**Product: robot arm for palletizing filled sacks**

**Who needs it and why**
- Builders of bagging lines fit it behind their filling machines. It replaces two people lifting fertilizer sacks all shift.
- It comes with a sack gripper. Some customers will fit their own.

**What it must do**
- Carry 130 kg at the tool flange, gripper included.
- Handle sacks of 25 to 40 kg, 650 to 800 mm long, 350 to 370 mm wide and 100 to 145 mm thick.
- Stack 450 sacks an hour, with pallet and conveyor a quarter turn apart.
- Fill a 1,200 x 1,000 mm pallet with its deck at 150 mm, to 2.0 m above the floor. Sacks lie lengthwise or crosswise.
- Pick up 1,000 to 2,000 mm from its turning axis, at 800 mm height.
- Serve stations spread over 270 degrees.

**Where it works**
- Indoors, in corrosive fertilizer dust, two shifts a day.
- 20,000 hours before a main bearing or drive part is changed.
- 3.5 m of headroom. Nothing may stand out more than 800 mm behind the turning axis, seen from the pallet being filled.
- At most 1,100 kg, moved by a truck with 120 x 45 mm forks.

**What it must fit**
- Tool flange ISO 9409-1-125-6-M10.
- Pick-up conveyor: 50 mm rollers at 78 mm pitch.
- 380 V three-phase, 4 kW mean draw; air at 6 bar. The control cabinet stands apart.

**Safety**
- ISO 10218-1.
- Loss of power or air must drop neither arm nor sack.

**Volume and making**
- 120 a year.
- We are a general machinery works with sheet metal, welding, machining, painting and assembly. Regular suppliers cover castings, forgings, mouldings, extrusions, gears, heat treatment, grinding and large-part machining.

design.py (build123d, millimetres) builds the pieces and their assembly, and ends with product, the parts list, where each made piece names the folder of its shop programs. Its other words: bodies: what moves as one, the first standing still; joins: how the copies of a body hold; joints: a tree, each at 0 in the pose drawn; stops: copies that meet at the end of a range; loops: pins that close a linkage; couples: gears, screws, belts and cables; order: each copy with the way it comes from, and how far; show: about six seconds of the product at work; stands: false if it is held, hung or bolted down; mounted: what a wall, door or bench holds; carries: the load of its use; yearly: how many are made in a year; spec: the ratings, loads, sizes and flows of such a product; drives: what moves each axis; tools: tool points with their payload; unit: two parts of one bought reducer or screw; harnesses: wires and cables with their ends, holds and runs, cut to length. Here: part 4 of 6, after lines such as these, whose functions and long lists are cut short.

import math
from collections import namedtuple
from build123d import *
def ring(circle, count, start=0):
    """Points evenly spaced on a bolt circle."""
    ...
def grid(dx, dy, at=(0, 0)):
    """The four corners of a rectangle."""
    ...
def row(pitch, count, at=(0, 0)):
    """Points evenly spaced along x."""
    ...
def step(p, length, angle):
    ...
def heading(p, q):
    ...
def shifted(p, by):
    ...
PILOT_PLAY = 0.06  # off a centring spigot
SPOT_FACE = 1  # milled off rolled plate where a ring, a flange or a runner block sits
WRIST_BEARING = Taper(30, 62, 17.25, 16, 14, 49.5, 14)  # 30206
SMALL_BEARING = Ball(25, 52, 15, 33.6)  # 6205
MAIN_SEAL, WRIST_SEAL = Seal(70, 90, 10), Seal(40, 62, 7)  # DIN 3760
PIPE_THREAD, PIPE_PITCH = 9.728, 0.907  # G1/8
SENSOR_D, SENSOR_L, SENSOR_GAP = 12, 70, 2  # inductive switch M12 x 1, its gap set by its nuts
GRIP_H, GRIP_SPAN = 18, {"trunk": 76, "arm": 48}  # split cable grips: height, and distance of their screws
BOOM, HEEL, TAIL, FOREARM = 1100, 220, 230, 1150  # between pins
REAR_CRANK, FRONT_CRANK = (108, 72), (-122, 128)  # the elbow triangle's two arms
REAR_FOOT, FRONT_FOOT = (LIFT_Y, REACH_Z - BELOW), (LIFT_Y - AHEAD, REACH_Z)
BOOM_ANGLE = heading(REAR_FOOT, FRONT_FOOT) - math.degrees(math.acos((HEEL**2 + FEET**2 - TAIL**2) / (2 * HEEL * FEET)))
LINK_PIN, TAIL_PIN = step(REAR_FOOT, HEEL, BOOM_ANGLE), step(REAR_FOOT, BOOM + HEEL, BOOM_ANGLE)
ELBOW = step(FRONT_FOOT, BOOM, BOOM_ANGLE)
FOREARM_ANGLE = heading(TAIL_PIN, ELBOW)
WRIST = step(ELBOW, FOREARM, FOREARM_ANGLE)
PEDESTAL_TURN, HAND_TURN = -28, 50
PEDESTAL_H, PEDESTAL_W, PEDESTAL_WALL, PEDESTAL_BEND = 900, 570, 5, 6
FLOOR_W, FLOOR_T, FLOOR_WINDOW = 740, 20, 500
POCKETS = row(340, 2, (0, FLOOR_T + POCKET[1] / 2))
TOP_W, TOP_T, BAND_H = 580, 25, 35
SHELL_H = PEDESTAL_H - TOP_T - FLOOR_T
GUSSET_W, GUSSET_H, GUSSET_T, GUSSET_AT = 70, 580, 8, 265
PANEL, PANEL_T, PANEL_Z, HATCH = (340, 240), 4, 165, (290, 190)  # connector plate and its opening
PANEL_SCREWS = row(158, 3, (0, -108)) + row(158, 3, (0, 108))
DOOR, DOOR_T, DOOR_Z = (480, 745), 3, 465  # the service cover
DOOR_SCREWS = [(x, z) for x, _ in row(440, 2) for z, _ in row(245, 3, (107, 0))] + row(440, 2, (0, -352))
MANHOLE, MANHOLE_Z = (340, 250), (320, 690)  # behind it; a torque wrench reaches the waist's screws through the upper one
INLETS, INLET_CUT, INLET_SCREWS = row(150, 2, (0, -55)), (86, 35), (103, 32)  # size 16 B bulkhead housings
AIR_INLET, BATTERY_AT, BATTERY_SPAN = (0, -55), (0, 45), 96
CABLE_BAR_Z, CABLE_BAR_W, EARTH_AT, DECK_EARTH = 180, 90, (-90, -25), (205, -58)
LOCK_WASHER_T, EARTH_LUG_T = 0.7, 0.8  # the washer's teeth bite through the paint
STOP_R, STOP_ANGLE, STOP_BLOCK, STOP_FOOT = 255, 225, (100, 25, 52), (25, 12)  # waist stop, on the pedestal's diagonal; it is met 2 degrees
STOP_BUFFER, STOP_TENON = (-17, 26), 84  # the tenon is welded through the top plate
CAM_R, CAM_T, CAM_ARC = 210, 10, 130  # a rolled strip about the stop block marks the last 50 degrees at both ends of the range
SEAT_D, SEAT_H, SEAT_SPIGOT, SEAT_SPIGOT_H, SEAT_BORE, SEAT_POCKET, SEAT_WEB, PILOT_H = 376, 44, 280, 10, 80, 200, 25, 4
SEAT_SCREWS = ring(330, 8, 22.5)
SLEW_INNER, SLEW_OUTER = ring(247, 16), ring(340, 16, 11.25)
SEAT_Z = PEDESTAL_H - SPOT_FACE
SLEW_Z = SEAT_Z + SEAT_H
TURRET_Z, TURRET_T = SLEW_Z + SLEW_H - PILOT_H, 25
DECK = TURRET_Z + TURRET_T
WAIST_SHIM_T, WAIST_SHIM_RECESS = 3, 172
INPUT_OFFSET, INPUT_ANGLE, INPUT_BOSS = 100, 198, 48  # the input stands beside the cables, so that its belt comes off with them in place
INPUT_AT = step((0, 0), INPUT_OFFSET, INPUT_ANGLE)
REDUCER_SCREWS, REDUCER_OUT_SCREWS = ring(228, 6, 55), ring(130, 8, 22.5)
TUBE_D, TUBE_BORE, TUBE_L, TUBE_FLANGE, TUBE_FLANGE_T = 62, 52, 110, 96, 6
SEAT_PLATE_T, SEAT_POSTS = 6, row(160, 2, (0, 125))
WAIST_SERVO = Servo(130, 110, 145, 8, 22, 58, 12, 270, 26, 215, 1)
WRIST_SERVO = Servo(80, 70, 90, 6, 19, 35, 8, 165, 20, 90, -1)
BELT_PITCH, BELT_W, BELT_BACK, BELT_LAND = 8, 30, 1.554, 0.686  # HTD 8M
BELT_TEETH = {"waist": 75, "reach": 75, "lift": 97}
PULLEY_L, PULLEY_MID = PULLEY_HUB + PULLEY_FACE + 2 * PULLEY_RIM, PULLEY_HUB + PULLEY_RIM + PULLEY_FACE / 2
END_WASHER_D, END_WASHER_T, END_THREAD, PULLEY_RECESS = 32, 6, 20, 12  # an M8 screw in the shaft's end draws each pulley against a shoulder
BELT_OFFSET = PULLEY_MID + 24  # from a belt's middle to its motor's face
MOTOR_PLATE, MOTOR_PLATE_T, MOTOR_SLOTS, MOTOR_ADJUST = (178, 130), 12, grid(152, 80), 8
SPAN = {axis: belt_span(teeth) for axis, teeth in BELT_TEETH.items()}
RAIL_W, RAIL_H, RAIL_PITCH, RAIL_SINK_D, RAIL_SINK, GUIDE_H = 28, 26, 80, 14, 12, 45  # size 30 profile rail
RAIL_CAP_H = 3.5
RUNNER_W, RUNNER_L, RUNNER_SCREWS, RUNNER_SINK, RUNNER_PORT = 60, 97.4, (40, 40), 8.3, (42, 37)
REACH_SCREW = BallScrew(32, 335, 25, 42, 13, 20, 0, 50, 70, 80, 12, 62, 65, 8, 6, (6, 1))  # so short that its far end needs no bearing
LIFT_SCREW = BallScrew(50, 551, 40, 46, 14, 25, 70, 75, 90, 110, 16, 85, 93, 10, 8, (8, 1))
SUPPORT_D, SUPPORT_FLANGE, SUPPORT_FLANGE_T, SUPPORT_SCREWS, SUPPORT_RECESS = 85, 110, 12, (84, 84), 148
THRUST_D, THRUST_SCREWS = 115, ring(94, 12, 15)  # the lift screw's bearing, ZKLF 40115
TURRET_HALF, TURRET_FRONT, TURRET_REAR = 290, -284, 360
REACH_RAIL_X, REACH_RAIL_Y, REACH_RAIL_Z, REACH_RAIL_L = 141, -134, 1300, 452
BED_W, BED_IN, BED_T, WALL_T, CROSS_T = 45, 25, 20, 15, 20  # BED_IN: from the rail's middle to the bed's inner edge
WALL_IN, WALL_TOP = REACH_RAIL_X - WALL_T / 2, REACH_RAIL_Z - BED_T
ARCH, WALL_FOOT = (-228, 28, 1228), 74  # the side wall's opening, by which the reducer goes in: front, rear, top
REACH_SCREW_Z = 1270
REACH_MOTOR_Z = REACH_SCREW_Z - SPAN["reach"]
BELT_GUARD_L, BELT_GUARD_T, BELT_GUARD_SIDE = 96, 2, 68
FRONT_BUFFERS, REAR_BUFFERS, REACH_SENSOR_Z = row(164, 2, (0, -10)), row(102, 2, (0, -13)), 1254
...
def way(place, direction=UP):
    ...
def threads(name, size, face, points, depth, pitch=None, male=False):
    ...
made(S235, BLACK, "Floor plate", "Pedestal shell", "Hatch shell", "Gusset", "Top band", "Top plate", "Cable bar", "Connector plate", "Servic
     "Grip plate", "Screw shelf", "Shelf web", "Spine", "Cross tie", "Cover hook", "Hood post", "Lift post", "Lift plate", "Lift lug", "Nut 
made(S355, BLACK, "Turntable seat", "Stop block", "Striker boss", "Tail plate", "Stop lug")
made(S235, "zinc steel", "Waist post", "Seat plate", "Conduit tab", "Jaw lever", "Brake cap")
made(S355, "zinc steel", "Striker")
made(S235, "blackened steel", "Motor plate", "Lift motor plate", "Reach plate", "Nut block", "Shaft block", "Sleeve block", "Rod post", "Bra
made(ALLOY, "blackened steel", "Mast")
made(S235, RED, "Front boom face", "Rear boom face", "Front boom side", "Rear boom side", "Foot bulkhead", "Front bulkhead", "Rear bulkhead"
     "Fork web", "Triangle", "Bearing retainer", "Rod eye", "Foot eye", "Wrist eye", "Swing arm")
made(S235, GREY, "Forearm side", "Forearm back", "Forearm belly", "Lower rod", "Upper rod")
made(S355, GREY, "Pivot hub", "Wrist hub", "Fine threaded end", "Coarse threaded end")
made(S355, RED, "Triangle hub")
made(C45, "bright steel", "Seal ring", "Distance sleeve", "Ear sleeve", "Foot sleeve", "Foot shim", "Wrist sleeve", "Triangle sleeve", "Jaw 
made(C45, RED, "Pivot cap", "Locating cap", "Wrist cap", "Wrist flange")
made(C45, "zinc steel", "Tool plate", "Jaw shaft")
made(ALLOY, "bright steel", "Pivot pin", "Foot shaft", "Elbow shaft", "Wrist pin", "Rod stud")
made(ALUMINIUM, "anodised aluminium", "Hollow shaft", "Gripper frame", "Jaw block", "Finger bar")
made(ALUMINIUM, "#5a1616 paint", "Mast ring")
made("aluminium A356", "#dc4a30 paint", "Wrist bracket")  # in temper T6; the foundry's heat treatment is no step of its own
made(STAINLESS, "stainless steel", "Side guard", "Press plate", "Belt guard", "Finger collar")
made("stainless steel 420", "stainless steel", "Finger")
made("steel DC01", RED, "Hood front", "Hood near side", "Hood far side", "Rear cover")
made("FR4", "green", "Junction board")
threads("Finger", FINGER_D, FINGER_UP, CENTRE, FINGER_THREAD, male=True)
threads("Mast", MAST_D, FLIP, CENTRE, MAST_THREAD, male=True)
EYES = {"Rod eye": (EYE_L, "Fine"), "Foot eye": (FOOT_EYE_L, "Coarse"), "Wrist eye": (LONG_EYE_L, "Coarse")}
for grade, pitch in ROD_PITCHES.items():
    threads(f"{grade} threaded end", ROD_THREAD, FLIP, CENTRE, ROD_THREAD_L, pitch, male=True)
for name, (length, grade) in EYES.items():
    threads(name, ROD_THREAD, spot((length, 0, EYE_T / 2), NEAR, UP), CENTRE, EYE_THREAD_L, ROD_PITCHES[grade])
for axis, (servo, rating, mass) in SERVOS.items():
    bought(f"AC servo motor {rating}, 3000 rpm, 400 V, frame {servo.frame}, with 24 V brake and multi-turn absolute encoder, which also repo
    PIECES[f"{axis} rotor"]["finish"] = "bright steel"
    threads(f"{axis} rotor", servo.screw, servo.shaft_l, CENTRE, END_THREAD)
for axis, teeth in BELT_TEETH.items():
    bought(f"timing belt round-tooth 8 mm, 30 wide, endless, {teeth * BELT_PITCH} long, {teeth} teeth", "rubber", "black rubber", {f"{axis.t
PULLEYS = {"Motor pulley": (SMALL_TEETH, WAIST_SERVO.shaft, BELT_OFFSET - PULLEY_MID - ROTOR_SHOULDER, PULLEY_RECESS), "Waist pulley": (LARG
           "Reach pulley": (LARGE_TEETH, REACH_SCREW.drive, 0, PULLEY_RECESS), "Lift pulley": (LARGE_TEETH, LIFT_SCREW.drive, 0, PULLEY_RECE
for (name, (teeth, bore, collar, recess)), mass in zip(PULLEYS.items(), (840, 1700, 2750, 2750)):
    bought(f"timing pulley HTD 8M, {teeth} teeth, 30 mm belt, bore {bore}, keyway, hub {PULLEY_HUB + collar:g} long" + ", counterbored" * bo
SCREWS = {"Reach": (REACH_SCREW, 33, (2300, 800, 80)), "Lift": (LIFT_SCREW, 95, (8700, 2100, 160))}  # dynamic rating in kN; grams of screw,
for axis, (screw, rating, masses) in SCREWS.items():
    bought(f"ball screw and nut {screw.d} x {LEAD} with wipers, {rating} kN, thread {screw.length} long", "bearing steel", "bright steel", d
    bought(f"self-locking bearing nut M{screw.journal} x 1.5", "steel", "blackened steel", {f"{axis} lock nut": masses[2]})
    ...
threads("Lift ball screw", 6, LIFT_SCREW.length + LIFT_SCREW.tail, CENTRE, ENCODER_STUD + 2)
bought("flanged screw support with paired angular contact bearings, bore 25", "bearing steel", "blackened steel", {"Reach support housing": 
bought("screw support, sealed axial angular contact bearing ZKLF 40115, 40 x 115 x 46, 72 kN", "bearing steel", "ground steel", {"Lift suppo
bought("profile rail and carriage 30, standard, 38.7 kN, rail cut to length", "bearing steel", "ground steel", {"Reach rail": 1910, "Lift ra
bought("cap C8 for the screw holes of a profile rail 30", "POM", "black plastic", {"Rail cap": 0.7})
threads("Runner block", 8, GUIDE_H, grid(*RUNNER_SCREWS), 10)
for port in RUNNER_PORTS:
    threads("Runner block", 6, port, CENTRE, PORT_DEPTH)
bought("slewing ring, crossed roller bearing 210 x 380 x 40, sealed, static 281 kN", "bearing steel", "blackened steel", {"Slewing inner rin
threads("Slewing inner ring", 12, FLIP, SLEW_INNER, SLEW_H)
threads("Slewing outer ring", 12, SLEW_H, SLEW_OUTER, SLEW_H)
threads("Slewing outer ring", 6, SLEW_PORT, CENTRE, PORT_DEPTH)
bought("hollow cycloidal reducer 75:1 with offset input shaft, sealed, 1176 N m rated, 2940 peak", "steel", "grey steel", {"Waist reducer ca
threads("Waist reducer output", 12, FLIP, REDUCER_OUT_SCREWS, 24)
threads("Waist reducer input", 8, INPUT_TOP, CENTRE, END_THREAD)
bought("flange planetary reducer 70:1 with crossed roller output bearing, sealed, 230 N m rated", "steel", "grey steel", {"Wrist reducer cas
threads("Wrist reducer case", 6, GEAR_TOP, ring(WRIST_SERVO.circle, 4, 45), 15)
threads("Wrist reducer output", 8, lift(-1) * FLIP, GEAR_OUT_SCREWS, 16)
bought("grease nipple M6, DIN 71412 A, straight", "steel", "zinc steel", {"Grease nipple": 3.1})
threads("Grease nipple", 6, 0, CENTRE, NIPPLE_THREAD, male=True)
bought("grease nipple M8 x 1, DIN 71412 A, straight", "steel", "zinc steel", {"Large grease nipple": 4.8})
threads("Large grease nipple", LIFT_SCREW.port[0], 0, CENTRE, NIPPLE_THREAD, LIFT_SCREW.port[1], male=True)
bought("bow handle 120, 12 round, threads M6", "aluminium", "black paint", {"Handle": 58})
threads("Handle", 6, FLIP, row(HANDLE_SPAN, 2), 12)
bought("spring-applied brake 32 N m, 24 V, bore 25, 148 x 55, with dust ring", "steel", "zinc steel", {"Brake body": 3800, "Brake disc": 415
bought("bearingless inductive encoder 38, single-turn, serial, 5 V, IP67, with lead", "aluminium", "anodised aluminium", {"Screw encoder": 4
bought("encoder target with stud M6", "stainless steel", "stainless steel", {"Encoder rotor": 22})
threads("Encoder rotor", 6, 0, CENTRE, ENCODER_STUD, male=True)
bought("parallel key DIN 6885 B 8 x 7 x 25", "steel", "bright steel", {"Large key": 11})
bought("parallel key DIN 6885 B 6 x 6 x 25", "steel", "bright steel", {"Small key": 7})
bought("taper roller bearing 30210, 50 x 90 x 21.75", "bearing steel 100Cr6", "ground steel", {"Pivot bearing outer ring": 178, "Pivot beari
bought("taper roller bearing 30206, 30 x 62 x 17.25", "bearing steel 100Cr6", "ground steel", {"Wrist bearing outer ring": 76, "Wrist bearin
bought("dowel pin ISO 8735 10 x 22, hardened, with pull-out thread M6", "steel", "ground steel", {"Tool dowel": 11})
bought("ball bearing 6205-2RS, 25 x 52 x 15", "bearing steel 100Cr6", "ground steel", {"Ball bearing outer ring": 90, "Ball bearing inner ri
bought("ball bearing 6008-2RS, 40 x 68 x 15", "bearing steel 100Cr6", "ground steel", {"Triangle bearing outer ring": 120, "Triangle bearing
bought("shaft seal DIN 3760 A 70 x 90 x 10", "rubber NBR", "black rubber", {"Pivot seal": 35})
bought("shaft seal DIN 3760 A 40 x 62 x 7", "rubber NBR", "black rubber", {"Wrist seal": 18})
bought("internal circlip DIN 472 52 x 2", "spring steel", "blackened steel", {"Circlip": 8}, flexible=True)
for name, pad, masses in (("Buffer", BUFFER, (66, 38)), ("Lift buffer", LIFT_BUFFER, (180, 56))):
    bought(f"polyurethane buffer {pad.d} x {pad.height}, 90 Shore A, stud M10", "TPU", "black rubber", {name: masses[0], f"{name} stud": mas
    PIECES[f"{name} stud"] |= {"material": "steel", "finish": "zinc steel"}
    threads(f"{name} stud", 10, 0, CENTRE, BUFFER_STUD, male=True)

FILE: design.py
bought("inductive proximity switch M12 x 70, range 4 mm, PNP normally closed, 24 V, with lead", "brass", "nickel", {"Limit switch": 45})
threads("Limit switch", SENSOR_D, SENSOR_L, CENTRE, SENSOR_L, 1, male=True)
bought("split cable grip, bore 32", "PA6", "black plastic", {"Trunk grip": 35})
bought("split conduit grip with grommet collar, bore 28", "PA6", "black plastic", {"Conduit grip": 20})
bought("rubber-lined P-clip 20", "steel", "zinc steel", {"Bundle clip": 16})
bought("rubber-lined P-clip 10", "steel", "zinc steel", {"Pair clip": 10})
bought("rubber-lined P-clip 5", "steel", "zinc steel", {"Cable clip": 7})
bought("twin pipe clamp half DIN 3015-3, 28 and 28", "aluminium", "aluminium", {"Clamp half": 65})
bought("heavy-duty bulkhead connector 16 B with 40-pole crimp insert, 16 A 500 V, and an earth and screen frame on its leading PE contact", "aluminium", "grey paint", {"Base connector": 260})
bought("heavy-duty bulkhead connector 16 B with 72-pole crimp insert, 10 A 250 V, and a screen frame", "aluminium", "grey paint", {"Signal connector": 260})
bought("panel socket M12, 12-pole, IP67, thread M16 x 1", "brass", "nickel", {"Hand socket": 35})
threads("Hand socket", 16, 0, CENTRE, 20, 1, male=True)
bought("bulkhead fitting M16 x 1, G1/8 to push-in 8", "brass", "nickel", {"Air inlet": 40})
threads("Air inlet", 16, 0, CENTRE, 20, 1, male=True)
threads("Air inlet", PIPE_THREAD, AIR_INLET_H, CENTRE, PORT_DEPTH, PIPE_PITCH)
bought("lockable 3/2 hand slide valve, G1/8 to push-in 8", "aluminium", "anodised aluminium", {"Dump valve": 45})
bought("lock nut M16 x 1", "brass", "nickel", {"Air inlet nut": 6})
threads("Air inlet nut", 16, 5, CENTRE, 5, 1)
bought("encoder battery box with four 3.6 V primary cells, diodes and lead", "ABS", "black plastic", {"Battery box": 150})
bought("air cylinder 50 x 80 with trunnions, rod eye and reed switch, 1178 N at 6 bar", "aluminium", "anodised aluminium", {"Jaw cylinder": 1050, "Jaw piston": 620})
bought("guided air cylinder 40 x 75 with reed switch, 754 N at 6 bar", "aluminium", "anodised aluminium", {"Press cylinder": 1550, "Press slide": 1350})
for name in ("Jaw piston", "Press slide"):
    PIECES[name] |= {"material": "chromed steel C45", "finish": "chrome"}
for name, ports in (("Jaw cylinder", CYLINDER_PORTS), ("Press cylinder", PRESS_PORTS)):
    for port in ports:
        threads(name, PIPE_THREAD, port, CENTRE, 6.5, PIPE_PITCH)
threads("Press cylinder", 8, 0, PRESS_SCREWS, 18)
threads("Press slide", 6, PRESS_Z - FRAME_Z + PRESS_FOOT, PRESS_SCREWS, PRESS_FOOT)
bought("push-in swivel elbow G1/8 for 6 mm hose", "brass", "nickel", {"Hose elbow": 12})
bought("push-in swivel elbow G1/8 for 8 mm hose", "brass", "nickel", {"Supply elbow": 15})
bought("push-in double swivel tee G1/8 for 6 mm and 4 mm hose", "brass", "nickel", {"Hose tee": 24})
bought("pilot-operated check valve G1/8 for 6 mm hose, pilot 4 mm, with release button", "brass", "nickel", {"Check valve": 28})
for name in ("Hose elbow", "Hose tee", "Supply elbow", "Check valve", "Dump valve"):
    threads(name, PIPE_THREAD, 0, CENTRE, 6, PIPE_PITCH, male=True)
bought("angled plug M12, 12-pole, IP67", "PA6", "#c9ccc8 plastic", {"Valve plug": 8})
threads("Valve plug", 12, 0, CENTRE, 6, 1, male=True)
bought("cable gland M12 x 1.5, for 3 to 6.5", "PA6", "#c9ccc8 plastic", {"Cable gland": 4})
threads("Cable gland", 12, 0, CENTRE, 6, 1.5, male=True)
bought("valve terminal in an IP65 box: three detented 5/2 double-solenoid valves 24 V, exhaust throttles, six push-in ports, three M8 switch inputs and a 12-pole M12 connector", "aluminium", "black paint", {"Valve manifold": 450, "Valve box": 750})
PIECES["Valve box"]["finish"] = "#c9ccc8 paint"
threads("Valve manifold", 6, FLIP, [(x, -y) for x, y in VALVE_SCREWS], 14)
threads("Valve box", 12, VALVE_TOP, VALVE_INLETS[:1], PORT_DEPTH, 1)
threads("Valve box", PIPE_THREAD, VALVE_TOP, VALVE_INLETS[1:], PORT_DEPTH, PIPE_PITCH)
bought("shoulder screw ISO 7379 12 x 16, M10", "steel", "bright steel", {"Shoulder screw": 40})
threads("Shoulder screw", 10, 0, CENTRE, 16, male=True)
bought("wrapped bush 16 x 18 x 12, PTFE lined", "bronze", "bronze", {"Trunnion bush": 5})
bought("serrated lock washer DIN 6798 A 6.4", "spring steel", "zinc steel", {"Lock washer": 0.4})
bought("spring pin ISO 8752 6 x 50", "spring steel", "blackened steel", {"Spring pin": 7})
bought("die-cast enclosure 200 x 80 x 80, IP65, with gasketed lid, tapped for eight glands", "aluminium", "grey paint", {"Junction box": 470, "Junction lid": 170})
threads("Junction box", 3, BOARD_Z, grid(*BOARD_SCREWS), 10)
threads("Junction box", 4, BOX[2], LID_SCREWS, 10)
for seat in GLAND_SEATS:
    threads("Junction box", 12, seat, CENTRE, BOX_WALL, 1.5)
bought("blanking plug for a 30 hole", "PE", "#3a3a36 plastic", {"Blanking plug": 4})
PIECES |= {name: {"bought": standard} for name, standard in (
    ("Set screw", "ISO4026 M6x12"), ("Stud washer", "ISO7089 M16"), ("Stud bolt", f"ISO4017 M16x{STUD_SCREW_L}"), ("Slot washer", "ISO7089 M8"), ("Finger nut", "ISO4032 M12"), ("Clamp nut", "ISO4032 M8"), ("Switch nut", "ISO4035 M12x1"), ("Mast nut", "ISO4035 M16"),
    ("Fine rod nut", "ISO4035 M20x1.5"), ("Coarse rod nut", "ISO4035 M20"), ("Grease plug", "ISO4026 M6x6"), ("Dowel", "ISO2338 10x20"))}


# ======== Where each copy sits, on which body, and the order in which it goes in
def fit(piece, body, *places):
    """Adds copies of a piece to a body, and gives their names."""
    names = [f"{piece}-{len(PLACES.get(piece, [])) + k + 1}" for k in range(len(places))]
    PLACES.setdefault(piece, []).extend(places)
    BODIES.setdefault(body, []).extend(names)
    return names


def join(some, others, how):
    JOINS.extend([a, b, how] for a in some for b in others)


def put(names, direction=None, travel=60):
    return {"put": names, "from": list(direction), "travel": travel} if direction else {"put": names}


def led(entry, *moves):
    """A step whose way out goes on by these moves."""
    return {"put": entry["put"], "path": [[entry["travel"] * v for v in entry["from"]], *map(list, moves)]}


def aside(name, steps, direction=None, travel=300):
    """Steps that build a group on the bench and then bring it in."""
    return [{"group": name, "steps": steps}, put([f"@{name}"], direction, travel)]


def onto(piece, body, place, travel=60, **joins):
    """The step that brings one copy down its own z; joins: how it is joined, and to which copies."""
    names = fit(piece, body, place)
    for how, others in joins.items():
        join(names, others, how)
    return put(names, way(place), travel)


def screws(size, length, body, face, points=CENTRE):
    """Class 12.9; those without a lock washer are set with medium threadlocker."""
    places = on_face(face, points)
    PIECES[f"Screw M{size}x{length}"] = {"bought": f"ISO4762 M{size}x{length}"}
    return put(fit(f"Screw M{size}x{length}", body, *places), way(places[0]), length + 14)


def earthed(length, body, face, points=CENTRE, lug=0):
    """M6 screws on serrated washers, which bond a painted panel or an earth lug."""
    return [put(fit("Lock washer", body, *on_face(face, points)), way(face), 10), screws(6, length, body, face * lift(LOCK_WASHER_T + lug), points)]


def unit(place, *parts):
    """The parts (piece, body) of a bought unit, which share one place."""
    return [name for piece, body in parts for name in fit(piece, body, place)]


def bearing(kind, place, seat, outer, inner):
    names = unit(place, (f"{kind} bearing outer ring", outer), (f"{kind} bearing inner ring", inner))
    join(names[:1], seat, "press")
    return put(names, way(place))


def buffers(piece, body, face, points):
    return [put(unit(place, (f"{piece} stud", body), (piece, body)), way(place), 20) for place in on_face(face, points)]


def nipple(body, port):
    return onto("Grease nipple", body, port, 10)


def limit_switch(tip, near, wall):
    """tip: its sensing face, z toward its lead; near: from there to the wall that it is clamped in."""
    return [onto("Limit switch", "turret", tip, SENSOR_L), onto("Switch nut", "turret", tip * lift(near) * FLIP, near + 2), onto("Switch nut", "turret", tip * lift(near + wall), 40)]


def side(point, angle=0, x=0):
    """A place in the arm's plane, z along the pivots."""
    return spot((x, *point), NEAR, (0, *step((0, 0), 1, angle)))


HOLDS = {}


def grip(hold, kind, body, place):
    names = fit({"trunk": "Trunk grip", "arm": "Conduit grip"}[kind], body, place)
    HOLDS[hold] = {"by": names[0], "at": at(place, 0, 0, GRIP_H / 2), "along": way(place)}
    return [put(names, way(place), 30), screws(6, 30 if hold == "top" else 25, body, place * lift(GRIP_H), row(GRIP_SPAN[kind], 2))]


def clip(hold, kind, body, place):
    names = fit({"lead": "Cable clip", "pair": "Pair clip", "wrist": "Bundle clip"}[kind], body, place)
    HOLDS[hold] = {"by": names[0], "at": at(place, *clip_eye(kind)), "along": way(place, BACK)}
    return [put(names, way(place), 20), screws(6, 12, body, place * lift(2))]


BOTH, SKY, ASTERN = (Location(), FLIP), (0, 0, 900), (0, 300, 0)
BASE = Rot(0, 0, PEDESTAL_TURN)
PANEL_FACE = BASE * spot((0, PEDESTAL_W / 2 + PANEL_T, PANEL_Z), BACK, FAR)
CONNECTORS = {"power": "Base connector", "signal": "Signal connector"}


def build_pedestal():
    body, sides, top_z = "pedestal", [BASE * Rot(0, 0, 90 * k) for k in range(4)], PEDESTAL_H - TOP_T
    floor, top = fit("Floor plate", body, BASE), fit("Top plate", body, BASE * lift(top_z))
    rear, front = fit("Hatch shell", body, BASE * lift(FLOOR_T)), fit("Pedestal shell", body, sides[2] * lift(FLOOR_T))
    join(rear + front, floor + top, "weld")  # MAG, as all welds but the hood's
    join(rear, front, "weld")
    pockets = fit("Fork pocket", body, *on_face(BASE * spot((0, 0, 0), NEAR, BACK), POCKETS))
    join(pockets, floor, "weld")
    JOINS.extend([a, b, "weld"] for a, b in zip(pockets, front + rear))
    steps = [put(floor), put(pockets, UP), put(rear, UP, 100), put(front, UP, 100), onto("Cable bar", body, BASE * lift(CABLE_BAR_Z), SHELL_H, weld=rear + front), put(top, UP)]
    for turn in sides:
        steps.append(onto("Top band", body, turn * spot((PEDESTAL_WALL / 2, -PEDESTAL_W / 2, top_z - BAND_H / 2), FRONT), weld=top))
        gussets = fit("Gusset", body, *[turn * spot((PEDESTAL_W / 2, y + GUSSET_T / 2, FLOOR_T), FRONT) for y in (-GUSSET_AT, GUSSET_AT)])
        for name, y in zip(gussets, (-GUSSET_AT, GUSSET_AT)):
            join([name], floor + (rear if at(BASE.inverse() * turn, PEDESTAL_W / 2, y, 0)[1] > 0 else front), "weld")
        steps.append(put(gussets, way(turn, NEAR), 120))
    stop = BASE * lift(PEDESTAL_H) * STOP_PLACE * spot((0, STOP_BLOCK[1] / 2, 0), FRONT)
    block = fit("Stop block", body, stop)
    cam = fit("Zone cam", body, BASE * lift(PEDESTAL_H) * Rot(0, 0, STOP_ANGLE - CAM_ARC / 2))
    join(block + cam, top, "weld")
    return steps + [put(block, UP), put(cam, UP), *buffers("Buffer", body, stop * lift(STOP_BLOCK[1]), [STOP_BUFFER]), *buffers("Buffer", body, stop * Pos(*STOP_BUFFER) * FLIP, CENTRE)]


def build_connector_plate():
    body, out, door = "pedestal", way(PANEL_FACE), BASE * spot((PEDESTAL_W / 2, 0, DOOR_Z), NEAR, BACK)
    steps = [put(fit("Connector plate", body, PANEL_FACE * lift(-PANEL_T))), *[onto(piece, body, place) for piece, place in zip(CONNECTORS.values(), on_face(PANEL_FACE, INLETS))],
             screws(4, 8, body, PANEL_FACE * lift(4), [p for inlet in INLETS for p in grid(*INLET_SCREWS, inlet)]),
             onto("Air inlet", body, PANEL_FACE * Pos(*AIR_INLET)), onto("Air inlet nut", body, PANEL_FACE * Pos(*AIR_INLET, -PANEL_T) * FLIP), onto("Dump valve", body, PANEL_FACE * Pos(*AIR_INLET, AIR_INLET_H)),
             onto("Battery box", body, PANEL_FACE * Pos(*BATTERY_AT)), screws(4, 8, body, PANEL_FACE * lift(3), row(BATTERY_SPAN, 2, BATTERY_AT))]
    return [*aside("connector plate", steps, out, 120), *earthed(12, body, PANEL_FACE, PANEL_SCREWS), onto("Service cover", body, door), *earthed(10, body, door * lift(DOOR_T), DOOR_SCREWS)]


REACH_RAILS = [spot((x, REACH_RAIL_Y, REACH_RAIL_Z), UP, BACK) for x in (REACH_RAIL_X, -REACH_RAIL_X)]
LIFT_RAILS = [spot((x, LIFT_RAIL_Y, LIFT_RAIL_Z), FRONT, UP) for x in (LIFT_RAIL_X, -LIFT_RAIL_X)]
FRONT_WALL, TAIL_PLATE = spot((0, TURRET_FRONT, REACH_SCREW_Z), FRONT), spot((0, TAIL_PLATE_Y, REACH_SCREW_Z), FRONT)
GRIP_PLATE = side(ARM_GRIP, 0, WALL_IN + WALL_T)
OUTWARD = Rot(0, 0, 180), Location()  # turns the near and the far rail's y away from the arm
SCREW_SHELF, LIFT_MOTOR_PLATE = Pos(*LIFT_SCREW_AT, SHELF_Z), Pos(*LIFT_MOTOR_AT, LIFT_MOTOR_Z - MOTOR_PLATE_T)
STOP_TOP, DOG_X = PEDESTAL_H + STOP_BLOCK[2], LIFT_PLATE_HALF + LIFT_DOG[0]
# The loaded waist needs 44 degrees to stop from full speed, and its buffer takes 30 degrees a second. So the zone switch has to meet the cam where the encoder says it will,
# and over the cam the driver's safe speed monitor holds the waist to a ramp that ends at that speed; either fault sets the brake.
SWITCHES = {"waist": ([Pos(*p, STOP_TOP + SENSOR_GAP) for p in WAIST_SENSORS], TURRET_Z - STOP_TOP - SENSOR_GAP, TURRET_T),
            "reach": ([side(p, 0, NUT_BLOCK_W / 2 + SENSOR_GAP) for p in REACH_SENSORS], WALL_IN - NUT_BLOCK_W / 2 - SENSOR_GAP, WALL_T),
            "lift": ([side(p, 0, DOG_X + SENSOR_GAP) for p in LIFT_SENSORS], TURRET_HALF - CHEEK_T - DOG_X - SENSOR_GAP, CHEEK_T)}
ZONE_SWITCH = Pos(*ZONE_SENSOR, STOP_TOP + SENSOR_GAP)


def weld_turret():
    """One weldment; the seats of both screws, all four rails, the slewing ring and the reducer are cut in one clamping on the boring mill."""
    body, plate, back = "turret", fit("Turret plate", "turret", lift(TURRET_Z)), LIFT_RAIL_Y + SPINE_BACK
    walls = fit("Side wall", body, side((0, DECK), 0, WALL_IN), side((0, DECK), 0, -WALL_IN - WALL_T))
    front, tail = fit("Front wall", body, FRONT_WALL * lift(-CROSS_T)), fit("Tail plate", body, TAIL_PLATE * lift(-TAIL_PLATE_T))
    beds = fit("Rail bed", body, *[rail * turn * lift(-BED_T) for rail, turn in zip(REACH_RAILS, OUTWARD)])
    columns = [fit(piece, body, rail * turn * lift(-COLUMN_T))[0] for piece, rail, turn in zip(("Column", "Far column"), LIFT_RAILS, OUTWARD)]
    ties = fit("Wall tie", body, lift(WALL_TIE_Z), spot((0, 0, WALL_TOP), DOWN, FAR))
    cheeks = fit("Cheek", body, side((0, DECK), 0, TURRET_HALF - CHEEK_T), side((0, DECK), 0, -TURRET_HALF))
    webs = fit("Shelf web", body, spot((0, LIFT_RAIL_Y + WEB_T, DECK), FRONT), spot((0, LIFT_RAIL_Y, DECK), BACK, FAR))
    lugs = fit("Stop lug", body, Pos(*LIFT_SCREW_AT, STOP_LUG_Z), spot((*LIFT_SCREW_AT, STOP_LUG_Z + STOP_LUG_T), DOWN, FAR))
    shelf, spine = fit("Screw shelf", body, SCREW_SHELF), fit("Spine", body, Pos(*LIFT_SCREW_AT, BRAKE_PLATE_Z))
    cross = fit("Cross tie", body, spot((0, back, CROSS_TIE_Z), BACK, FAR))
    hooks = fit("Cover hook", body, *[side((back + CROSS_TIE_T, CROSS_TIE_Z + CROSS_TIE[1] / 2), 0, x - HOOK_T / 2) for x in (HOOK_X, -HOOK_X)])
    posts = fit("Hood post", body, *on_face(DECK + COLUMN_H, HOOD_POSTS[::-1]))
    small = fit("Lift post", body, *on_face(DECK, LIFT_POSTS)) + fit("Striker boss", body, Pos(STOP_R, 0, DECK))
    for some, others in ((walls + front + columns + cheeks + webs + small, plate), (front + tail, walls), (columns + webs + spine, shelf), (cheeks + spine + hooks, cross)):
        join(some, others, "weld")
    JOINS.extend([a, b, "weld"] for a, b in zip(beds + 2 * ties + cheeks + webs + lugs + posts, 2 * walls + cheeks + 4 * columns))
    return [put(plate), put(walls + columns + small, UP), put(front + tail, UP, 350), onto("Grip plate", body, GRIP_PLATE, weld=walls[:1]), put(cheeks, UP, COLUMN_H + 20), put(ties, UP), put(beds, UP),
            put(webs, BACK), put(shelf + lugs, BACK, 150), put(spine, BACK), put(cross, BACK), put(hooks + posts, UP)]


def deck_screws(length, z, points):
    """M12 screws round the waist; those under a rail bed come in from the side."""
    edge = REACH_RAIL_X - BED_W / 2 - 12
    free, near, far = ([p for p in points if low < p[0] < high] for low, high in ((-edge, edge), (edge, TURRET_HALF), (-TURRET_HALF, -edge)))
    return [led(screws(12, length, "turret", z, free), SKY), *[led(screws(12, length, "turret", z, group), (50 * out, 0, 0), (0, 0, 80), (0, -65, 0), (TOP_W * out, 0, 0)) for group, out in ((near, 1), (far, -1))]]

def build_turret():
    body, steps, slew, seat, boss = "turret", weld_turret(), lift(SLEW_Z), BASE * lift(SEAT_Z), Pos(STOP_R, 0, DECK)
    reducer = fit("Waist reducer case", body, slew) + fit("Waist reducer output", "pedestal", BASE * slew) + fit("Waist reducer input", "waist input", spot((*INPUT_AT, SLEW_Z), UP, way(DRIVES["waist"].large, NEAR)))
    steps += [led(put(reducer, UP, DECK - SLEW_Z + 1), (0, (ARCH[0] + ARCH[1]) / 2, 0), (-TOP_W, 0, 0)), *deck_screws(35, DECK - SPOT_FACE + REDUCER_FLANGE_T, REDUCER_SCREWS),
              put(fit("Slewing outer ring", body, slew) + fit("Slewing inner ring", "pedestal", BASE * slew), DOWN), *deck_screws(45, DECK, SLEW_OUTER), nipple(body, slew * SLEW_PORT),
              put(fit("Waist shim", "pedestal", BASE * slew * lift(-WAIST_SHIM_T)), DOWN), put(fit("Turntable seat", "pedestal", seat), DOWN),
              screws(12, 80, "pedestal", seat * lift(-SEAT_SPIGOT_H) * FLIP, SLEW_INNER), screws(12, 45, "pedestal", seat * lift(SEAT_H - SEAT_WEB) * FLIP, REDUCER_OUT_SCREWS),
              onto("Striker", body, boss * lift(-TURRET_T), 140), onto("Set screw", body, boss * STRIKER_LOCK * lift(-PILOT_PLAY / 2), 15)]
    steps += [entry for tips, near, wall in SWITCHES.values() for tip in tips for entry in limit_switch(tip, near, wall)] + limit_switch(ZONE_SWITCH, *SWITCHES["waist"][1:])
    steps += buffers("Buffer", body, FRONT_WALL * lift(-CROSS_T) * Rot(0, 180, 0), FRONT_BUFFERS) + buffers("Buffer", body, TAIL_PLATE, REAR_BUFFERS)
    return aside("turret", steps, UP) + [led(screws(16, 55, "pedestal", BASE * lift(PEDESTAL_H - TOP_T) * FLIP, SEAT_SCREWS), (0, 0, -MANHOLE[1] / 2), way(BASE, (TOP_W, 0, 0)))]


Drive = namedtuple("Drive", "motor belt rotor small large")


def belt_drive(axis, face, toward):
    """Places of a belt stage from its motor's face and the way to the large pulley; the grooves meet the belt's teeth."""
    span, teeth = SPAN[axis], BELT_TEETH[axis]
    middle = spot(at(face, 0, 0, BELT_OFFSET), way(face), toward)
    small = middle * Rot(0, 0, heading((0, 0), on_belt(span, (teeth - 0.5) * BELT_PITCH)))
    large = middle * Pos(span, 0) * Rot(0, 0, heading((span, 0), on_belt(span, (teeth // 2 + 0.5) * BELT_PITCH)) - 45)
    return Drive(face, middle * lift(-BELT_W / 2), small * lift(-BELT_OFFSET), small * lift(-PULLEY_MID), large * lift(-PULLEY_MID))


DRIVES = {"waist": belt_drive("waist", spot((*WAIST_MOTOR_AT, WAIST_MOTOR_Z), DOWN, FAR), -Vector(WAIST_MOTOR_AT)),
          "reach": belt_drive("reach", spot((0, TURRET_FRONT, REACH_MOTOR_Z), FRONT), UP),
          "lift": belt_drive("lift", spot((*LIFT_MOTOR_AT, LIFT_MOTOR_Z), DOWN, FRONT), Vector(LIFT_SCREW_AT) - Vector(LIFT_MOTOR_AT))}


def pulley(piece, body, place):
    """The key drives it, and the end washer clamps it against its shaft's shoulder; the washer lies in the recess, or else on the hub."""
    recess = PULLEYS[piece][3]
    seat = place * (lift(PULLEY_L - recess) if recess else FLIP)
    return [put(fit(piece, body, place), way(seat)), onto("End washer", body, seat, 20), screws(8, 25, body, seat * lift(END_WASHER_T))]


def motor(axis, travel=80):
    """The motor goes onto its plate with its pulley on."""
    drive, rotor = DRIVES[axis], f"{axis} rotor"
    steps = [put(fit(f"{axis.title()} motor", "turret", drive.motor) + fit(f"{axis.title()} rotor", rotor, drive.rotor)), *pulley("Motor pulley", rotor, drive.small)]
    return [*aside(f"{axis} motor", steps, way(drive.motor, DOWN), travel), screws(8, 20, "turret", drive.motor * lift(-WAIST_SERVO.flange) * FLIP, ring(WAIST_SERVO.circle, 4, 45))]


def motor_on_plate(axis, plate, direction):
    return aside(f"{axis} drive", [put(fit("Motor plate", "turret", plate)), *motor(axis)], direction, 450)


def slotted(face, length, slots=MOTOR_SLOTS):
    """The screws in a motor plate's slots, which hold the belt taut."""
    return [put(fit("Slot washer", "turret", *on_face(face, slots)), way(face), 10), screws(8, length, "turret", face * lift(1.6), slots)]


def belt(axis):
    return {"put": fit(f"{axis.title()} belt", "turret", DRIVES[axis].belt), "in_place": "threaded"}


SPINDLES = {axis: DRIVES[axis.lower()].large * lift(-neck(screw)) * FLIP for axis, (screw, _, _) in SCREWS.items()}


def fixed_end(name, housing, bolts, key_piece):
    """Support, lock nut, key and pulley on a ball screw's driven end."""
    s, spindle, body = SCREWS[name][0], SPINDLES[name], f"{name.lower()} screw"
    return [put(fit(f"{name} support housing", "turret", housing) + fit(f"{name} support bearing", body, spindle), way(spindle, DOWN), neck(s) + PULLEY_L + 5), bolts,
            onto(f"{name} lock nut", body, spindle * lift(-s.support) * FLIP, s.lock + PULLEY_L + 5),
            put(fit(key_piece, body, spindle * lift(-neck(s) - PULLEY_KEY)), way(spindle, NEAR), 20), *pulley(f"{name} pulley", body, DRIVES[name.lower()].large)]


def guides(rails, piece, length, body, runners):
    """Gives the steps for rails and runner blocks, and those for their nipples, which point inward from the carriage's four corners."""
    steps, nipples = [], []
    for rail, turn in zip(rails, OUTWARD):
        places = [rail * Pos(along, 0) * turn for along in runners]
        bar, caps = fit(piece, "turret", rail), fit("Rail cap", "turret", *on_face(rail * lift(RAIL_H - RAIL_CAP_H), rail_holes(length)))
        join(caps, bar, "press")
        steps += [put(bar, way(rail), 20), led(screws(8, 30, "turret", rail * lift(RAIL_H - RAIL_SINK), rail_holes(length)), SKY), led(put(caps, way(rail), 10), SKY), put(fit("Runner block", body, *places), way(rail, NEAR), length)]
        first, *between, last = sorted((place * port for place in places for port in RUNNER_PORTS), key=at)
        steps += [onto("Grease plug", body, port, 10) for port in between]
        nipples += [nipple(body, port) for port in (first, last)]
    return steps, nipples


def build_waist_drive():
    plate, seat = DRIVES["waist"].motor * Rot(0, 0, 90), SEAT_PLATE_Z + SEAT_PLATE_T
    return [*[led(entry, (INPUT_OFFSET, -INPUT_OFFSET, 0), SKY) for entry in pulley("Waist pulley", "waist input", DRIVES["waist"].large)], put(fit("Waist post", "turret", *on_face(DECK, WAIST_POSTS + SEAT_POSTS)), UP),
            *motor_on_plate("waist", plate, UP), belt("waist"), *slotted(plate * FLIP, 130),
            led(put(fit("Seat plate", "turret", lift(SEAT_PLATE_Z)), FRONT, 100), SKY), screws(8, 120, "turret", seat, SEAT_POSTS), onto("Hollow shaft", "turret", lift(seat), 400),
            *grip("top", "trunk", "turret", lift(seat + TUBE_FLANGE_T)), *grip("bottom", "trunk", "pedestal", BASE * lift(CABLE_BAR_Z) * FLIP)]


def build_reach_slide():
    body, drive, wall = "reach carriage", DRIVES["reach"], FRONT_WALL * lift(-CROSS_T)
    top, block = Pos(0, FRONT_FOOT[0], REACH_PLATE_Z + REACH_PLATE_T), spot((0, FRONT_FOOT[0] + NUT_BLOCK_Y + NUT_BLOCK_T / 2, REACH_SCREW_Z), FRONT)
    nut, flange = block * lift(NUT_BLOCK_T - NUT_RECESS[1]), FRONT_WALL * lift(SUPPORT_FLANGE_T - SPOT_FACE)
    plate, dowels = fit("Reach plate", body, top * lift(-REACH_PLATE_T)), fit("Dowel", body, *on_face(top * lift(-10), row(2 * REACH_RAIL_X, 2)))
    join(dowels, plate, "press")
    rails, nipples = guides(REACH_RAILS, "Reach rail", REACH_RAIL_L, body, [FRONT_FOOT[0] + y - REACH_RAIL_Y for _, y in REACH_RUNNERS[1:3]])
    return [*rails, *nipples, *aside("reach carriage", [put(plate), put(dowels, UP), put(fit("Nut block", body, block), DOWN), screws(12, 30, body, top * lift(-13), NUT_BLOCK_SCREWS)], UP),
            screws(8, 25, body, top * lift(-RUNNER_SINK), runner_holes(REACH_RUNNERS)),
            put(fit("Reach ball screw", "reach screw", SPINDLES["Reach"]) + fit("Reach ball nut", body, nut), FRONT, 450),
            screws(REACH_SCREW.screw, 25, body, nut * lift(REACH_SCREW.flange_t), nut_holes(REACH_SCREW)), nipple(body, nut * nut_port(REACH_SCREW)), *motor_on_plate("reach", drive.motor, FRONT),
            *fixed_end("Reach", flange * lift(-REACH_SCREW.support) * FLIP, screws(10, 30, "turret", flange, grid(*SUPPORT_SCREWS)), "Small key"), belt("reach"), *slotted(drive.motor * lift(MOTOR_PLATE_T), 30),
            onto("Belt guard", "turret", wall, BELT_GUARD_L + 20), *[screws(5, 10, "turret", wall * seat * lift(BELT_GUARD_T)) for seat in BELT_GUARD_SCREWS],
            *[put(fit(piece, body, side(FRONT_FOOT) * Rot(0, turn, 0) * lift(BLOCK_OUT - BLOCK_T)), UP) for piece, turn in (("Sleeve block", 0), ("Shaft block", 180))],
            screws(12, 65, body, top * lift(BLOCK_FOOT), grid(2 * REACH_RAIL_X, BLOCK_SPAN))]


def filled_hub(place, hub_copy, outer, inner):
    """Sleeve, bearings, seals, seal rings and grease nipple of one main pivot."""
    steps = [onto("Distance sleeve", inner, place * lift(-SLEEVE_L / 2), HUB_L)]
    for end in BOTH:
        steps.insert(0 if end is FLIP else 1, bearing("Pivot", place * end * lift(HUB_L / 2 - BEARING_DEPTH), hub_copy, outer, inner))
    return steps + [entry for end in BOTH for entry in sealed(place * end * lift(HUB_L / 2), hub_copy, outer, inner)] + [nipple(outer, place * grease_port(HUB_WAIST_D))]


def sealed(mouth, seat, outer, inner):
    return [onto("Pivot seal", outer, mouth * lift(-MAIN_SEAL.width), 20, press=seat), onto("Seal ring", inner, mouth * lift(HUB_GAP - FORK_PLAY - SEAL_RING_L), 20)]


def capped(body, place, piece="Pivot cap"):
    return [onto(piece, body, place, 15), screws(8, 25, body, place * lift(CAP_T), CAP_SCREWS)]


def pinned(piece, body, centre, end):
    """A fork's two sleeves, its pin, and the locating cap on the end from which the pin goes in."""
    seat = centre * end * lift(SLEEVE_OUT)
    return [*[onto("Ear sleeve", body, centre * either * lift(STACK / 2), 30) for either in BOTH], put(fit(piece, body, centre), way(seat), 320 if end is FLIP else 2 * EAR_OUT + 5),
            *capped(body, seat, "Locating cap"), screws(6, 20, body, seat * lift(CAP_T), LOCATING_SCREWS)]


BRAKE = Pos(*LIFT_SCREW_AT, BRAKE_PLATE_Z + BRAKE_PLATE_T)
# The lift's driver compares the screw's own encoder with the motor's. If belt, pulley or key fails they part; at 0.5 mm of the slide, or if either signal is lost, it drops the screw's brake,
# which holds the loaded arm within 50 mm
ENCODER = BRAKE * lift(BRAKE_H + BRAKE_CAP_T)


def build_lift_slide():
    body, z, spindle, pivot = "lift carriage", REAR_FOOT[1], SPINDLES["Lift"], side(REAR_FOOT, 90)
    face, nut, thrust = spot((0, LIFT_PLATE_Y, z), FRONT), Pos(*LIFT_SCREW_AT, z + NUT_SHELF_TOP - NUT_SHELF_T + NUT_SEAT_T), Pos(*LIFT_SCREW_AT, LIFT_THREAD_Z)
    plate, nut_shelf, hub_copy = fit("Lift plate", body, face), fit("Nut shelf", body, nut * lift(-NUT_SEAT_T)), fit("Pivot hub", body, pivot)
    lugs = fit("Lift lug", body, *[side(REAR_FOOT, 0, x - LUG_T / 2) for x in (LUG_X, -LUG_X)])
    join(lugs, plate + hub_copy, "weld")
    join(nut_shelf, plate, "weld")
    screw, floating = fit("Lift ball screw", "lift screw", spindle), unit(BRAKE * lift(-BRAKE_PLATE_T), ("Ball bearing outer ring", "turret"), ("Ball bearing inner ring", "lift screw"))
    join(floating[1:], screw, "press")  # the screw comes with a k5 journal, drawn at the bearing's bore
    dowels = fit("Dowel", "turret", *on_face(BRAKE * lift(-BRAKE_PLATE_T - 12), SPINE_DOWELS))
    join(dowels, ["Spine-1"], "press")
    steps = [put(plate), put(lugs, FRONT), put(hub_copy, FRONT), put(nut_shelf, BACK), *filled_hub(pivot, hub_copy, body, "rear boom"),
             put(screw + fit("Lift ball nut", body, nut), UP, 450), screws(LIFT_SCREW.screw, 40, body, nut * lift(LIFT_SCREW.flange_t), nut_holes(LIFT_SCREW)), onto("Large grease nipple", body, nut * nut_port(LIFT_SCREW), 10)]
    rails, nipples = guides(LIFT_RAILS, "Lift rail", LIFT_RAIL_L, body, [z + y - LIFT_RAIL_Z for _, y in LIFT_RUNNERS[1:3]])
    group, lowered = aside("lift unit", steps, UP, 130)
    support, bolts, lock_nut, key_step, *wheel = fixed_end("Lift", thrust, screws(8, 60, "turret", thrust * lift(-LIFT_SCREW.support) * FLIP, THRUST_SCREWS), "Large key")
    return [*rails, led(put(fit("Lift motor plate", "turret", LIFT_MOTOR_PLATE), BACK, 30), SKY), *slotted(LIFT_MOTOR_PLATE * lift(MOTOR_PLATE_T), 30, LIFT_SLOTS), *slotted(side(JACK_AT, 0, -TURRET_HALF) * FLIP, 30, CENTRE),
            group, led(lowered, (0, -90, 0), SKY), led(screws(8, 40, body, face * lift(LIFT_PLATE_T - RUNNER_SINK), runner_holes(LIFT_RUNNERS)), SKY), *nipples,
            led(support, ASTERN), led(bolts, (0, 0, -PULLEY_L - 5), ASTERN), led(lock_nut, ASTERN), key_step, *[led(entry, ASTERN) for entry in wheel],
            *buffers("Lift buffer", "turret", SCREW_SHELF * lift(SHELF_T), LIFT_BUFFERS), *buffers("Lift buffer", "turret", Pos(*LIFT_SCREW_AT, STOP_LUG_Z) * FLIP, LIFT_BUFFERS),
            put(dowels, UP), onto("Brake plate", "turret", BRAKE * lift(-BRAKE_PLATE_T), 200), screws(12, 30, "turret", BRAKE * lift(-13), SPINE_SCREWS), put(floating, UP),
            put(fit("Large key", "lift screw", spindle * lift(LIFT_SCREW.length + BRAKE_KEY)), way(spindle, NEAR), 20),
            put(fit("Brake body", "turret", BRAKE) + fit("Brake disc", "lift screw", spindle * lift(LIFT_SCREW.length + BRAKE_PLATE_T)), UP),
            onto("Encoder rotor", "lift screw", spindle * lift(LIFT_SCREW.length + LIFT_SCREW.tail)), onto("Brake cap", "turret", BRAKE * lift(BRAKE_H)), screws(6, 70, "turret", ENCODER, BRAKE_SCREWS),
            onto("Screw encoder", "turret", ENCODER), screws(3, 6, "turret", ENCODER * lift(3), ENCODER_SCREWS)]


def build_lift_motor():
    return [*motor("lift", 750), belt("lift")]


def boom_box(name, place, rows, depth, bulkheads, fork):
    """A boom's welded box with its fork on top, the skins welded through to the bulkheads; gives the steps and the lower bulkhead."""
    body, flat = f"{name.lower()} boom", Rot(90, 0, 0)
    faces = fit(f"{name} boom face", body, *[place * Pos(0, y) * flat for y in (SKIN - depth / 2, depth / 2)])
    sides = fit(f"{name} boom side", body, *[place * flat * end for end in BOTH])
    low, high = (fit(piece, body, place * Pos(x, 0) * Rot(0, 90, 0)) for piece, x in zip(bulkheads, (rows[0][0] - BULKHEAD_T, rows[-1][0])))
    ears = [fit(piece, body, place * Pos(rows[-1][0] + BULKHEAD_T + EAR_L, 0) * Rot(0, 0, 180) * end * lift(FORK / 2))[0] for piece, end in zip(fork, BOTH)]
    join(faces, sides, "weld")
    join(faces + sides, low + high, "weld")
    join(ears, high, "weld")
    web = fit("Fork web", body, place * spot((rows[-1][0] + BULKHEAD_T, -FORK_WEB_T / 2, 0), BACK, UP))
    join(web, ears + high, "weld")
    return [put(faces[:1]), put(sides, way(place, BACK)), put(faces[1:], way(place, BACK)), put(low, way(place, FAR)), put(high, way(place, NEAR)), put(ears, way(place, NEAR)), put(web, way(place, BACK), 100)], low


LINKS = {"front boom": side(FRONT_FOOT, BOOM_ANGLE), "rear boom": side(REAR_FOOT, BOOM_ANGLE), "link": side(LINK_PIN, FOREARM_ANGLE), "forearm": side(ELBOW, FOREARM_ANGLE)}


def build_arm():
    """Each hub is turned so that a grease gun reaches its nipple."""
    front, rear, link, arm = LINKS.values()
    rising, heel, toe = way(front, NEAR), link * Rot(0, 0, -90), link * Pos(TAIL, 0)
    hubs, bars = fit("Pivot hub", "link", heel, toe), fit("Link bar", "link", *[link * Pos(TAIL / 2, 0) * end * lift(LUG_X - LINK_T / 2) for end in BOTH])
    join(bars, hubs, "weld")
    short = [put(hubs[:1]), put(bars, way(link, NEAR)), put(hubs[1:], way(link, NEAR)), *filled_hub(heel, hubs[:1], "link", "rear boom"), *filled_hub(toe, hubs[1:], "link", "reach carriage")]

    box, low = boom_box("Front", front, FRONT_ROWS, FRONT_DEPTH, ("Foot bulkhead", "Front bulkhead"), ("Fork ear", "Locating ear"))
    ears = fit("Foot ear", "front boom", *[front * end * lift(FORK / 2) for end in BOTH])
    join(ears, low, "weld")
    box.append(put(ears, way(front, FAR)))
    for end, ear, ports in zip(BOTH, ears, (FOOT_PORTS, FOOT_PORTS[::-1])):
        fore, aft = (front * end * lift(FORK / 2) * port for port in ports)
        box += [onto("Foot shim", "reach carriage", front * end * lift(STACK / 2)), bearing("Pivot", front * end * lift(FOOT_OUT - BEARING_DEPTH), [ear], "front boom", "reach carriage"),
                *sealed(front * end * lift(FOOT_OUT), [ear], "front boom", "reach carriage"), nipple("front boom", fore), onto("Grease plug", "front boom", aft, 10)]
    steps = [*aside("front boom", box + aside("link", short, way(link, FAR), 200), UP, 400), onto("Foot sleeve", "reach carriage", side(FRONT_FOOT, 0, BLOCK_OUT - BLOCK_T)),
             put(fit("Foot shaft", "reach carriage", side(FRONT_FOOT)), FAR, 400), *capped("reach carriage", side(FRONT_FOOT) * FLIP * lift(BLOCK_OUT))]

    box, low = boom_box("Rear", rear, REAR_ROWS, REAR_DEPTH, ("Rear bulkhead", "Rear bulkhead"), ("Locating ear", "Fork ear"))
    legs = fit("Locating leg", "rear boom", rear * lift(FORK / 2)) + fit("Rear leg", "rear boom", rear * FLIP * lift(FORK / 2))
    join(legs, low, "weld")
    steps += aside("rear boom", box + [put(legs, way(rear, FAR))], rising, 1400)

    plates = fit("Forearm side", "forearm", arm * lift(-FOREARM_W / 2), arm * lift(FOREARM_W / 2 - SKIN))
    webs = fit("Forearm back", "forearm", arm) + fit("Forearm belly", "forearm", arm * Pos(*FOREARM_BELLY[0]) * Rot(0, 0, heading(*FOREARM_BELLY)) * Rot(-90, 0, 0))
    tail, elbow, nose = arm * Pos(-TAIL, 0) * Rot(0, 0, 180), arm * Rot(0, 0, 90), arm * Pos(FOREARM, 0) * Rot(0, 0, -50)
    hubs = fit("Pivot hub", "forearm", tail, elbow) + fit("Wrist hub", "forearm", nose)
    join(webs + hubs, plates, "weld")
    box = [put(plates[:1]), put(webs + hubs, NEAR), put(plates[1:], NEAR), *filled_hub(tail, hubs[:1], "forearm", "rear boom"), *filled_hub(elbow, hubs[1:2], "forearm", "front boom"),
           bearing("Wrist", nose * FLIP * lift(WRIST_CONE - WRIST_BEARING.width), hubs[2:], "forearm", "wrist"), onto("Wrist sleeve", "wrist", nose * lift(WRIST_BEARING.cone - WRIST_CONE), WRIST_HUB_L),
           bearing("Wrist", nose * lift(WRIST_CONE - WRIST_BEARING.width), hubs[2:], "forearm", "wrist"),
           *[onto("Wrist seal", "forearm", nose * end * lift(WRIST_HUB_L / 2 - WRIST_SEAL.width), press=hubs[2:]) for end in BOTH], nipple("forearm", nose * grease_port(WRIST_HUB_D)),
           *[onto("Blanking plug", "forearm", arm * Pos(*FOREARM_PLUG) * end * lift(FOREARM_W / 2), 20, snap=[plate]) for end, plate in zip(BOTH, plates[::-1])]]
    steps += aside("forearm", box, rising)
    for centre in (side(point, BOOM_ANGLE) for point in (REAR_FOOT, LINK_PIN, TAIL_PIN)):
        steps += pinned("Pivot pin", "rear boom", centre, Location()) + capped("rear boom", centre * FLIP * lift(SLEEVE_OUT))
    return steps + pinned("Elbow shaft", "front boom", side(ELBOW, BOOM_ANGLE), FLIP)


BRACKET = Pos(0, WRIST[0] - WRIST_OFFSET, WRIST[1] - WRIST_PIN_Z)
TURNING = BRACKET * Rot(0, 0, HAND_TURN)
HAND, WRIST_MOTOR = TURNING * lift(TOOL_Z), BRACKET * lift(GEAR_TOP) * FLIP
MAST = BRACKET * Pos(*MAST_AT) * Rot(0, 0, MAST_ANGLE)
HAND_SOCKET, HAND_UNION = (place * FLIP for place in on_face(MAST * lift(PLUG_PLATE_Z), PLUG_HOLES))


def build_plug_plate():
    body, plate = "wrist", MAST * lift(PLUG_PLATE_Z)
    steps = [put(fit("Plug plate", body, plate))]
    for piece, place in (("Hand socket", HAND_SOCKET), ("Air inlet", HAND_UNION)):
        steps += [onto(piece, body, place), onto("Air inlet nut", body, place * FLIP * lift(PLUG_PLATE_T))]
    steps.append(fitting("Supply elbow", body, HAND_UNION * lift(AIR_INLET_H) * Rot(0, 0, -125), "hand air"))
    return [*aside("plug plate", steps, UP, MAST_L - PLUG_PLATE_Z + 40), onto("Set screw", body, plate * PLUG_PLATE_LOCK, 15)]


def build_wrist():
    body, plate = "wrist", fit("Tool plate", "hand", HAND)
    dowels = fit("Tool dowel", "hand", *on_face(HAND * lift(-BRIDGE_T), TOOL_DOWELS))
    join(dowels, plate, "press")
    steps = [put(fit("Wrist bracket", body, BRACKET)),
             put(unit(BRACKET, ("Wrist reducer case", body), ("Wrist reducer sun", "wrist rotor")) + fit("Wrist reducer output", "hand", TURNING), DOWN, 130),
             screws(6, 25, body, BRACKET * lift(BRACKET_FLOOR[0] - GEAR_FLANGE_T) * FLIP, GEAR_SCREWS),
             put(unit(WRIST_MOTOR, ("Wrist motor", body), ("Wrist rotor", "wrist rotor")), UP, 150), screws(6, 20, body, WRIST_MOTOR * lift(-WRIST_SERVO.flange) * FLIP, ring(WRIST_SERVO.circle, 4, 45)),
             put(fit("Mast ring", body, BRACKET * lift(-MAST_RING_T)), DOWN), screws(5, 30, body, BRACKET * lift(-MAST_RING_T) * FLIP, MAST_RING_SCREWS),
             put(plate, DOWN), screws(8, 40, "hand", HAND * lift(15) * FLIP, GEAR_OUT_SCREWS), put(dowels, DOWN),
             *aside("mast", [put(fit("Mast", body, MAST * lift(-MAST_RING_T))), put(fit("Mast nut", body, MAST), DOWN, 40)], UP, 40), *build_plug_plate(), *clip("bracket", "wrist", body, BRACKET * Pos(*BRACKET_CLIP, BRACKET_PEAK))]
    steps = [*aside("wrist", steps, FRONT), onto("Wrist pin", body, side(WRIST), 200)]
    for piece, end in (("Wrist flange", FLIP), ("Wrist cap", Location())):
        steps += [onto(piece, body, side(WRIST) * end), screws(12, 30, body, side(WRIST) * end * lift(BRACKET_BOSS - 2))]
    return steps + [screws(6, 20, body, side(WRIST) * FLIP * lift(BRACKET_BOSS + CAP_T), WRIST_FLANGE_SCREWS)]


def levelling_rod(body, place, length, eyes, ends):
    """A rod with a bearing in each eye; it is turned until the tool hangs level, and locked by its nuts. ends: the bodies that its two studs stand on."""
    along = Rot(0, 90, 0)
    tube = fit(body.capitalize(), body, place * along * lift(EYES[eyes[0]][0] + ROD_NECK))
    steps, later = [put(tube)], []
    for piece, centre, other in zip(eyes, (place, place * Pos(length, 0) * Rot(0, 0, 180)), ends):
        (eye_l, grade), eye, out = EYES[piece], fit(piece, body, centre * lift(-EYE_T / 2)), way(centre, FAR)
        threaded = fit(f"{grade} threaded end", body, centre * along * lift(eye_l - ROD_SCREWED))
        join(threaded, tube, "weld")
        steps.append(put(threaded, out))
        later += [put(fit(f"{grade} rod nut", body, centre * along * lift(eye_l) * Rot(0, 0, 30)), out), put(eye, out),
                  bearing("Ball", centre * lift(-SMALL_BEARING.width / 2), eye, body, other), onto("Circlip", body, centre * lift(SMALL_BEARING.width / 2), snap=eye)]
    return steps + later


def stud_screw(body, stud, length=STUD_SCREW_L, low_head=False):
    top = stud * lift(STUD_COLLAR + SMALL_BEARING.width)
    seat = top * lift(3)
    return [onto("Stud washer", body, top), onto("Stud bolt", body, seat) if low_head else screws(16, length, body, seat)]


def conduit_clamps(name, rod, stations, turn):
    # Clamps and split grips are fitted loosely at their step, and drawn tight once the harness lies in them
    body, steps, half = f"{name} rod", [], CLAMP_HALF[2] + CLAMP_GAP / 2
    for k, along in enumerate(stations):
        place = rod * Pos(along, 0) * Rot(-turn, 0, 0) * Rot(0, 0, -90)
        halves = fit("Clamp half", body, place, place * FLIP)
        join(halves, [f"{body.capitalize()}-1"], "clamp")
        HOLDS[f"{name}{k + 1}"] = {"by": halves[0], "at": at(place, CLAMP_SPAN, 0, 0), "along": way(rod, NEAR)}
        steps += [put(halves[:1], way(place), 20), put(halves[1:], way(place, DOWN), 20), screws(8, 50, body, place * Pos(CLAMP_SPAN / 2, 0, half)), onto("Clamp nut", body, place * Pos(CLAMP_SPAN / 2, 0, -half) * FLIP, 15)]
    return steps


ROD_POST = side(FRONT_FOOT, 0, CRANK_OUT)

def build_levelling():
    lower, upper = side(shifted(FRONT_FOOT, REAR_CRANK), BOOM_ANGLE, ROD_X), side(shifted(ELBOW, FRONT_CRANK), FOREARM_ANGLE, ROD_X)
    foot, rear, top = (side(shifted(*pair), 0, BLOCK_OUT) * FLIP for pair in ((FRONT_FOOT, REAR_CRANK), (ELBOW, REAR_CRANK), (ELBOW, FRONT_CRANK)))
    last, middle, tab = side(shifted(WRIST, FRONT_CRANK), 0, BRACKET_ROD_X), side(ELBOW, 0, CRANK_OUT - TRIANGLE_HUB_L / 2), ROD_POST * Pos(REAR_CRANK[0], TAB_SCREWS[0][1])
    plate, hub_copy, carriage = fit("Triangle", "triangle", side(ELBOW, 0, BLOCK_OUT)), fit("Triangle hub", "triangle", middle), "reach carriage"
    join(hub_copy, plate, "weld")
    steps = [put(plate), put(hub_copy, FAR), bearing("Triangle", middle * FLIP * lift(TRIANGLE_SLEEVE_L / 2), hub_copy, "triangle", "front boom"), onto("Triangle sleeve", "front boom", middle * lift(-TRIANGLE_SLEEVE_L / 2)),
             bearing("Triangle", middle * lift(TRIANGLE_SLEEVE_L / 2), hub_copy, "triangle", "front boom"), onto("Bearing retainer", "triangle", side(ELBOW, 0, CRANK_OUT)),
             screws(5, 12, "triangle", side(ELBOW, 0, CRANK_OUT + RETAINER_T), RETAINER_SCREWS), put(fit("Rod stud", "triangle", rear, top), FAR),
             *aside("lower rod", levelling_rod("lower rod", lower, BOOM, ("Foot eye", "Rod eye"), (carriage, "triangle")) + conduit_clamps("lower", lower, LOWER_CLAMPS, LOWER_CLAMP_TURN), FAR, 100), *stud_screw("triangle", rear),
             *aside("upper rod", levelling_rod("upper rod", upper, FOREARM, ("Rod eye", "Wrist eye"), ("triangle", "wrist")) + conduit_clamps("upper", upper, UPPER_CLAMPS, 0), FAR, 100), *stud_screw("triangle", top),
             put(fit("Rod stud", carriage, foot), NEAR), onto("Rod post", carriage, ROD_POST * lift(-CRANK_T)), *stud_screw(carriage, foot, low_head=True),
             onto("Conduit tab", carriage, tab), screws(8, 20, carriage, ROD_POST * lift(TAB_T), TAB_SCREWS), *grip("carriage", "arm", carriage, tab * TAB_GRIP * lift(-TAB_T) * FLIP)]
    return [onto("Elbow collar", "front boom", side(ELBOW, 0, SLEEVE_OUT), 100), onto("Rod stud", "wrist", last), *aside("levelling linkage", steps, NEAR, 200), *stud_screw("wrist", last, 65),
            *capped("front boom", side(ELBOW, BOOM_ANGLE, ELBOW_CAP_X)), screws(12, 40, carriage, ROD_POST, POST_SCREWS), *capped(carriage, ROD_POST)]


PORTS = {}


def fitting(piece, body, port, *lines, **more):
    """lines: what goes into its mouth, and into its pilot port."""
    names = fit(piece, body, port)
    for name, mouth in zip(lines, (ELBOW_MOUTH, PILOT_MOUTH)):
        PORTS[name] = {"on": names[0], "by": "fitting", "at": at(port, *mouth), "out": way(port, NEAR)} | more
    return put(names, way(port), 20)


JAW_SHAFTS = {jaw: HAND * turn * spot((0, JAW_Y, JAW_Z), NEAR, BACK) for jaw, turn in JAW_SIDE.items()}
CYLINDERS = {jaw: HAND * turn * spot((LEVER_X[jaw] - LEVER_OFFSET, TRUNNION_Y, CYLINDER_Z), BACK) for jaw, turn in JAW_SIDE.items()}
ELBOW_TURNS = {"far": (-30, 135), "near": (-30, 0)}


def on_shaft(piece, body, shaft, shaft_copy, x):
    """A lever or an arm, slid on from the nearer end and cross-pinned; the spring pin is drawn as squeezed in its hole."""
    place = shaft * lift(x)
    names = fit(piece, body, place)
    return [put(names, way(shaft, UP if x > 0 else DOWN), 170), onto("Spring pin", body, place * spot((-ARM_HUB / 2, 0, ARM_T / 2), NEAR, UP), press=shaft_copy + names)]
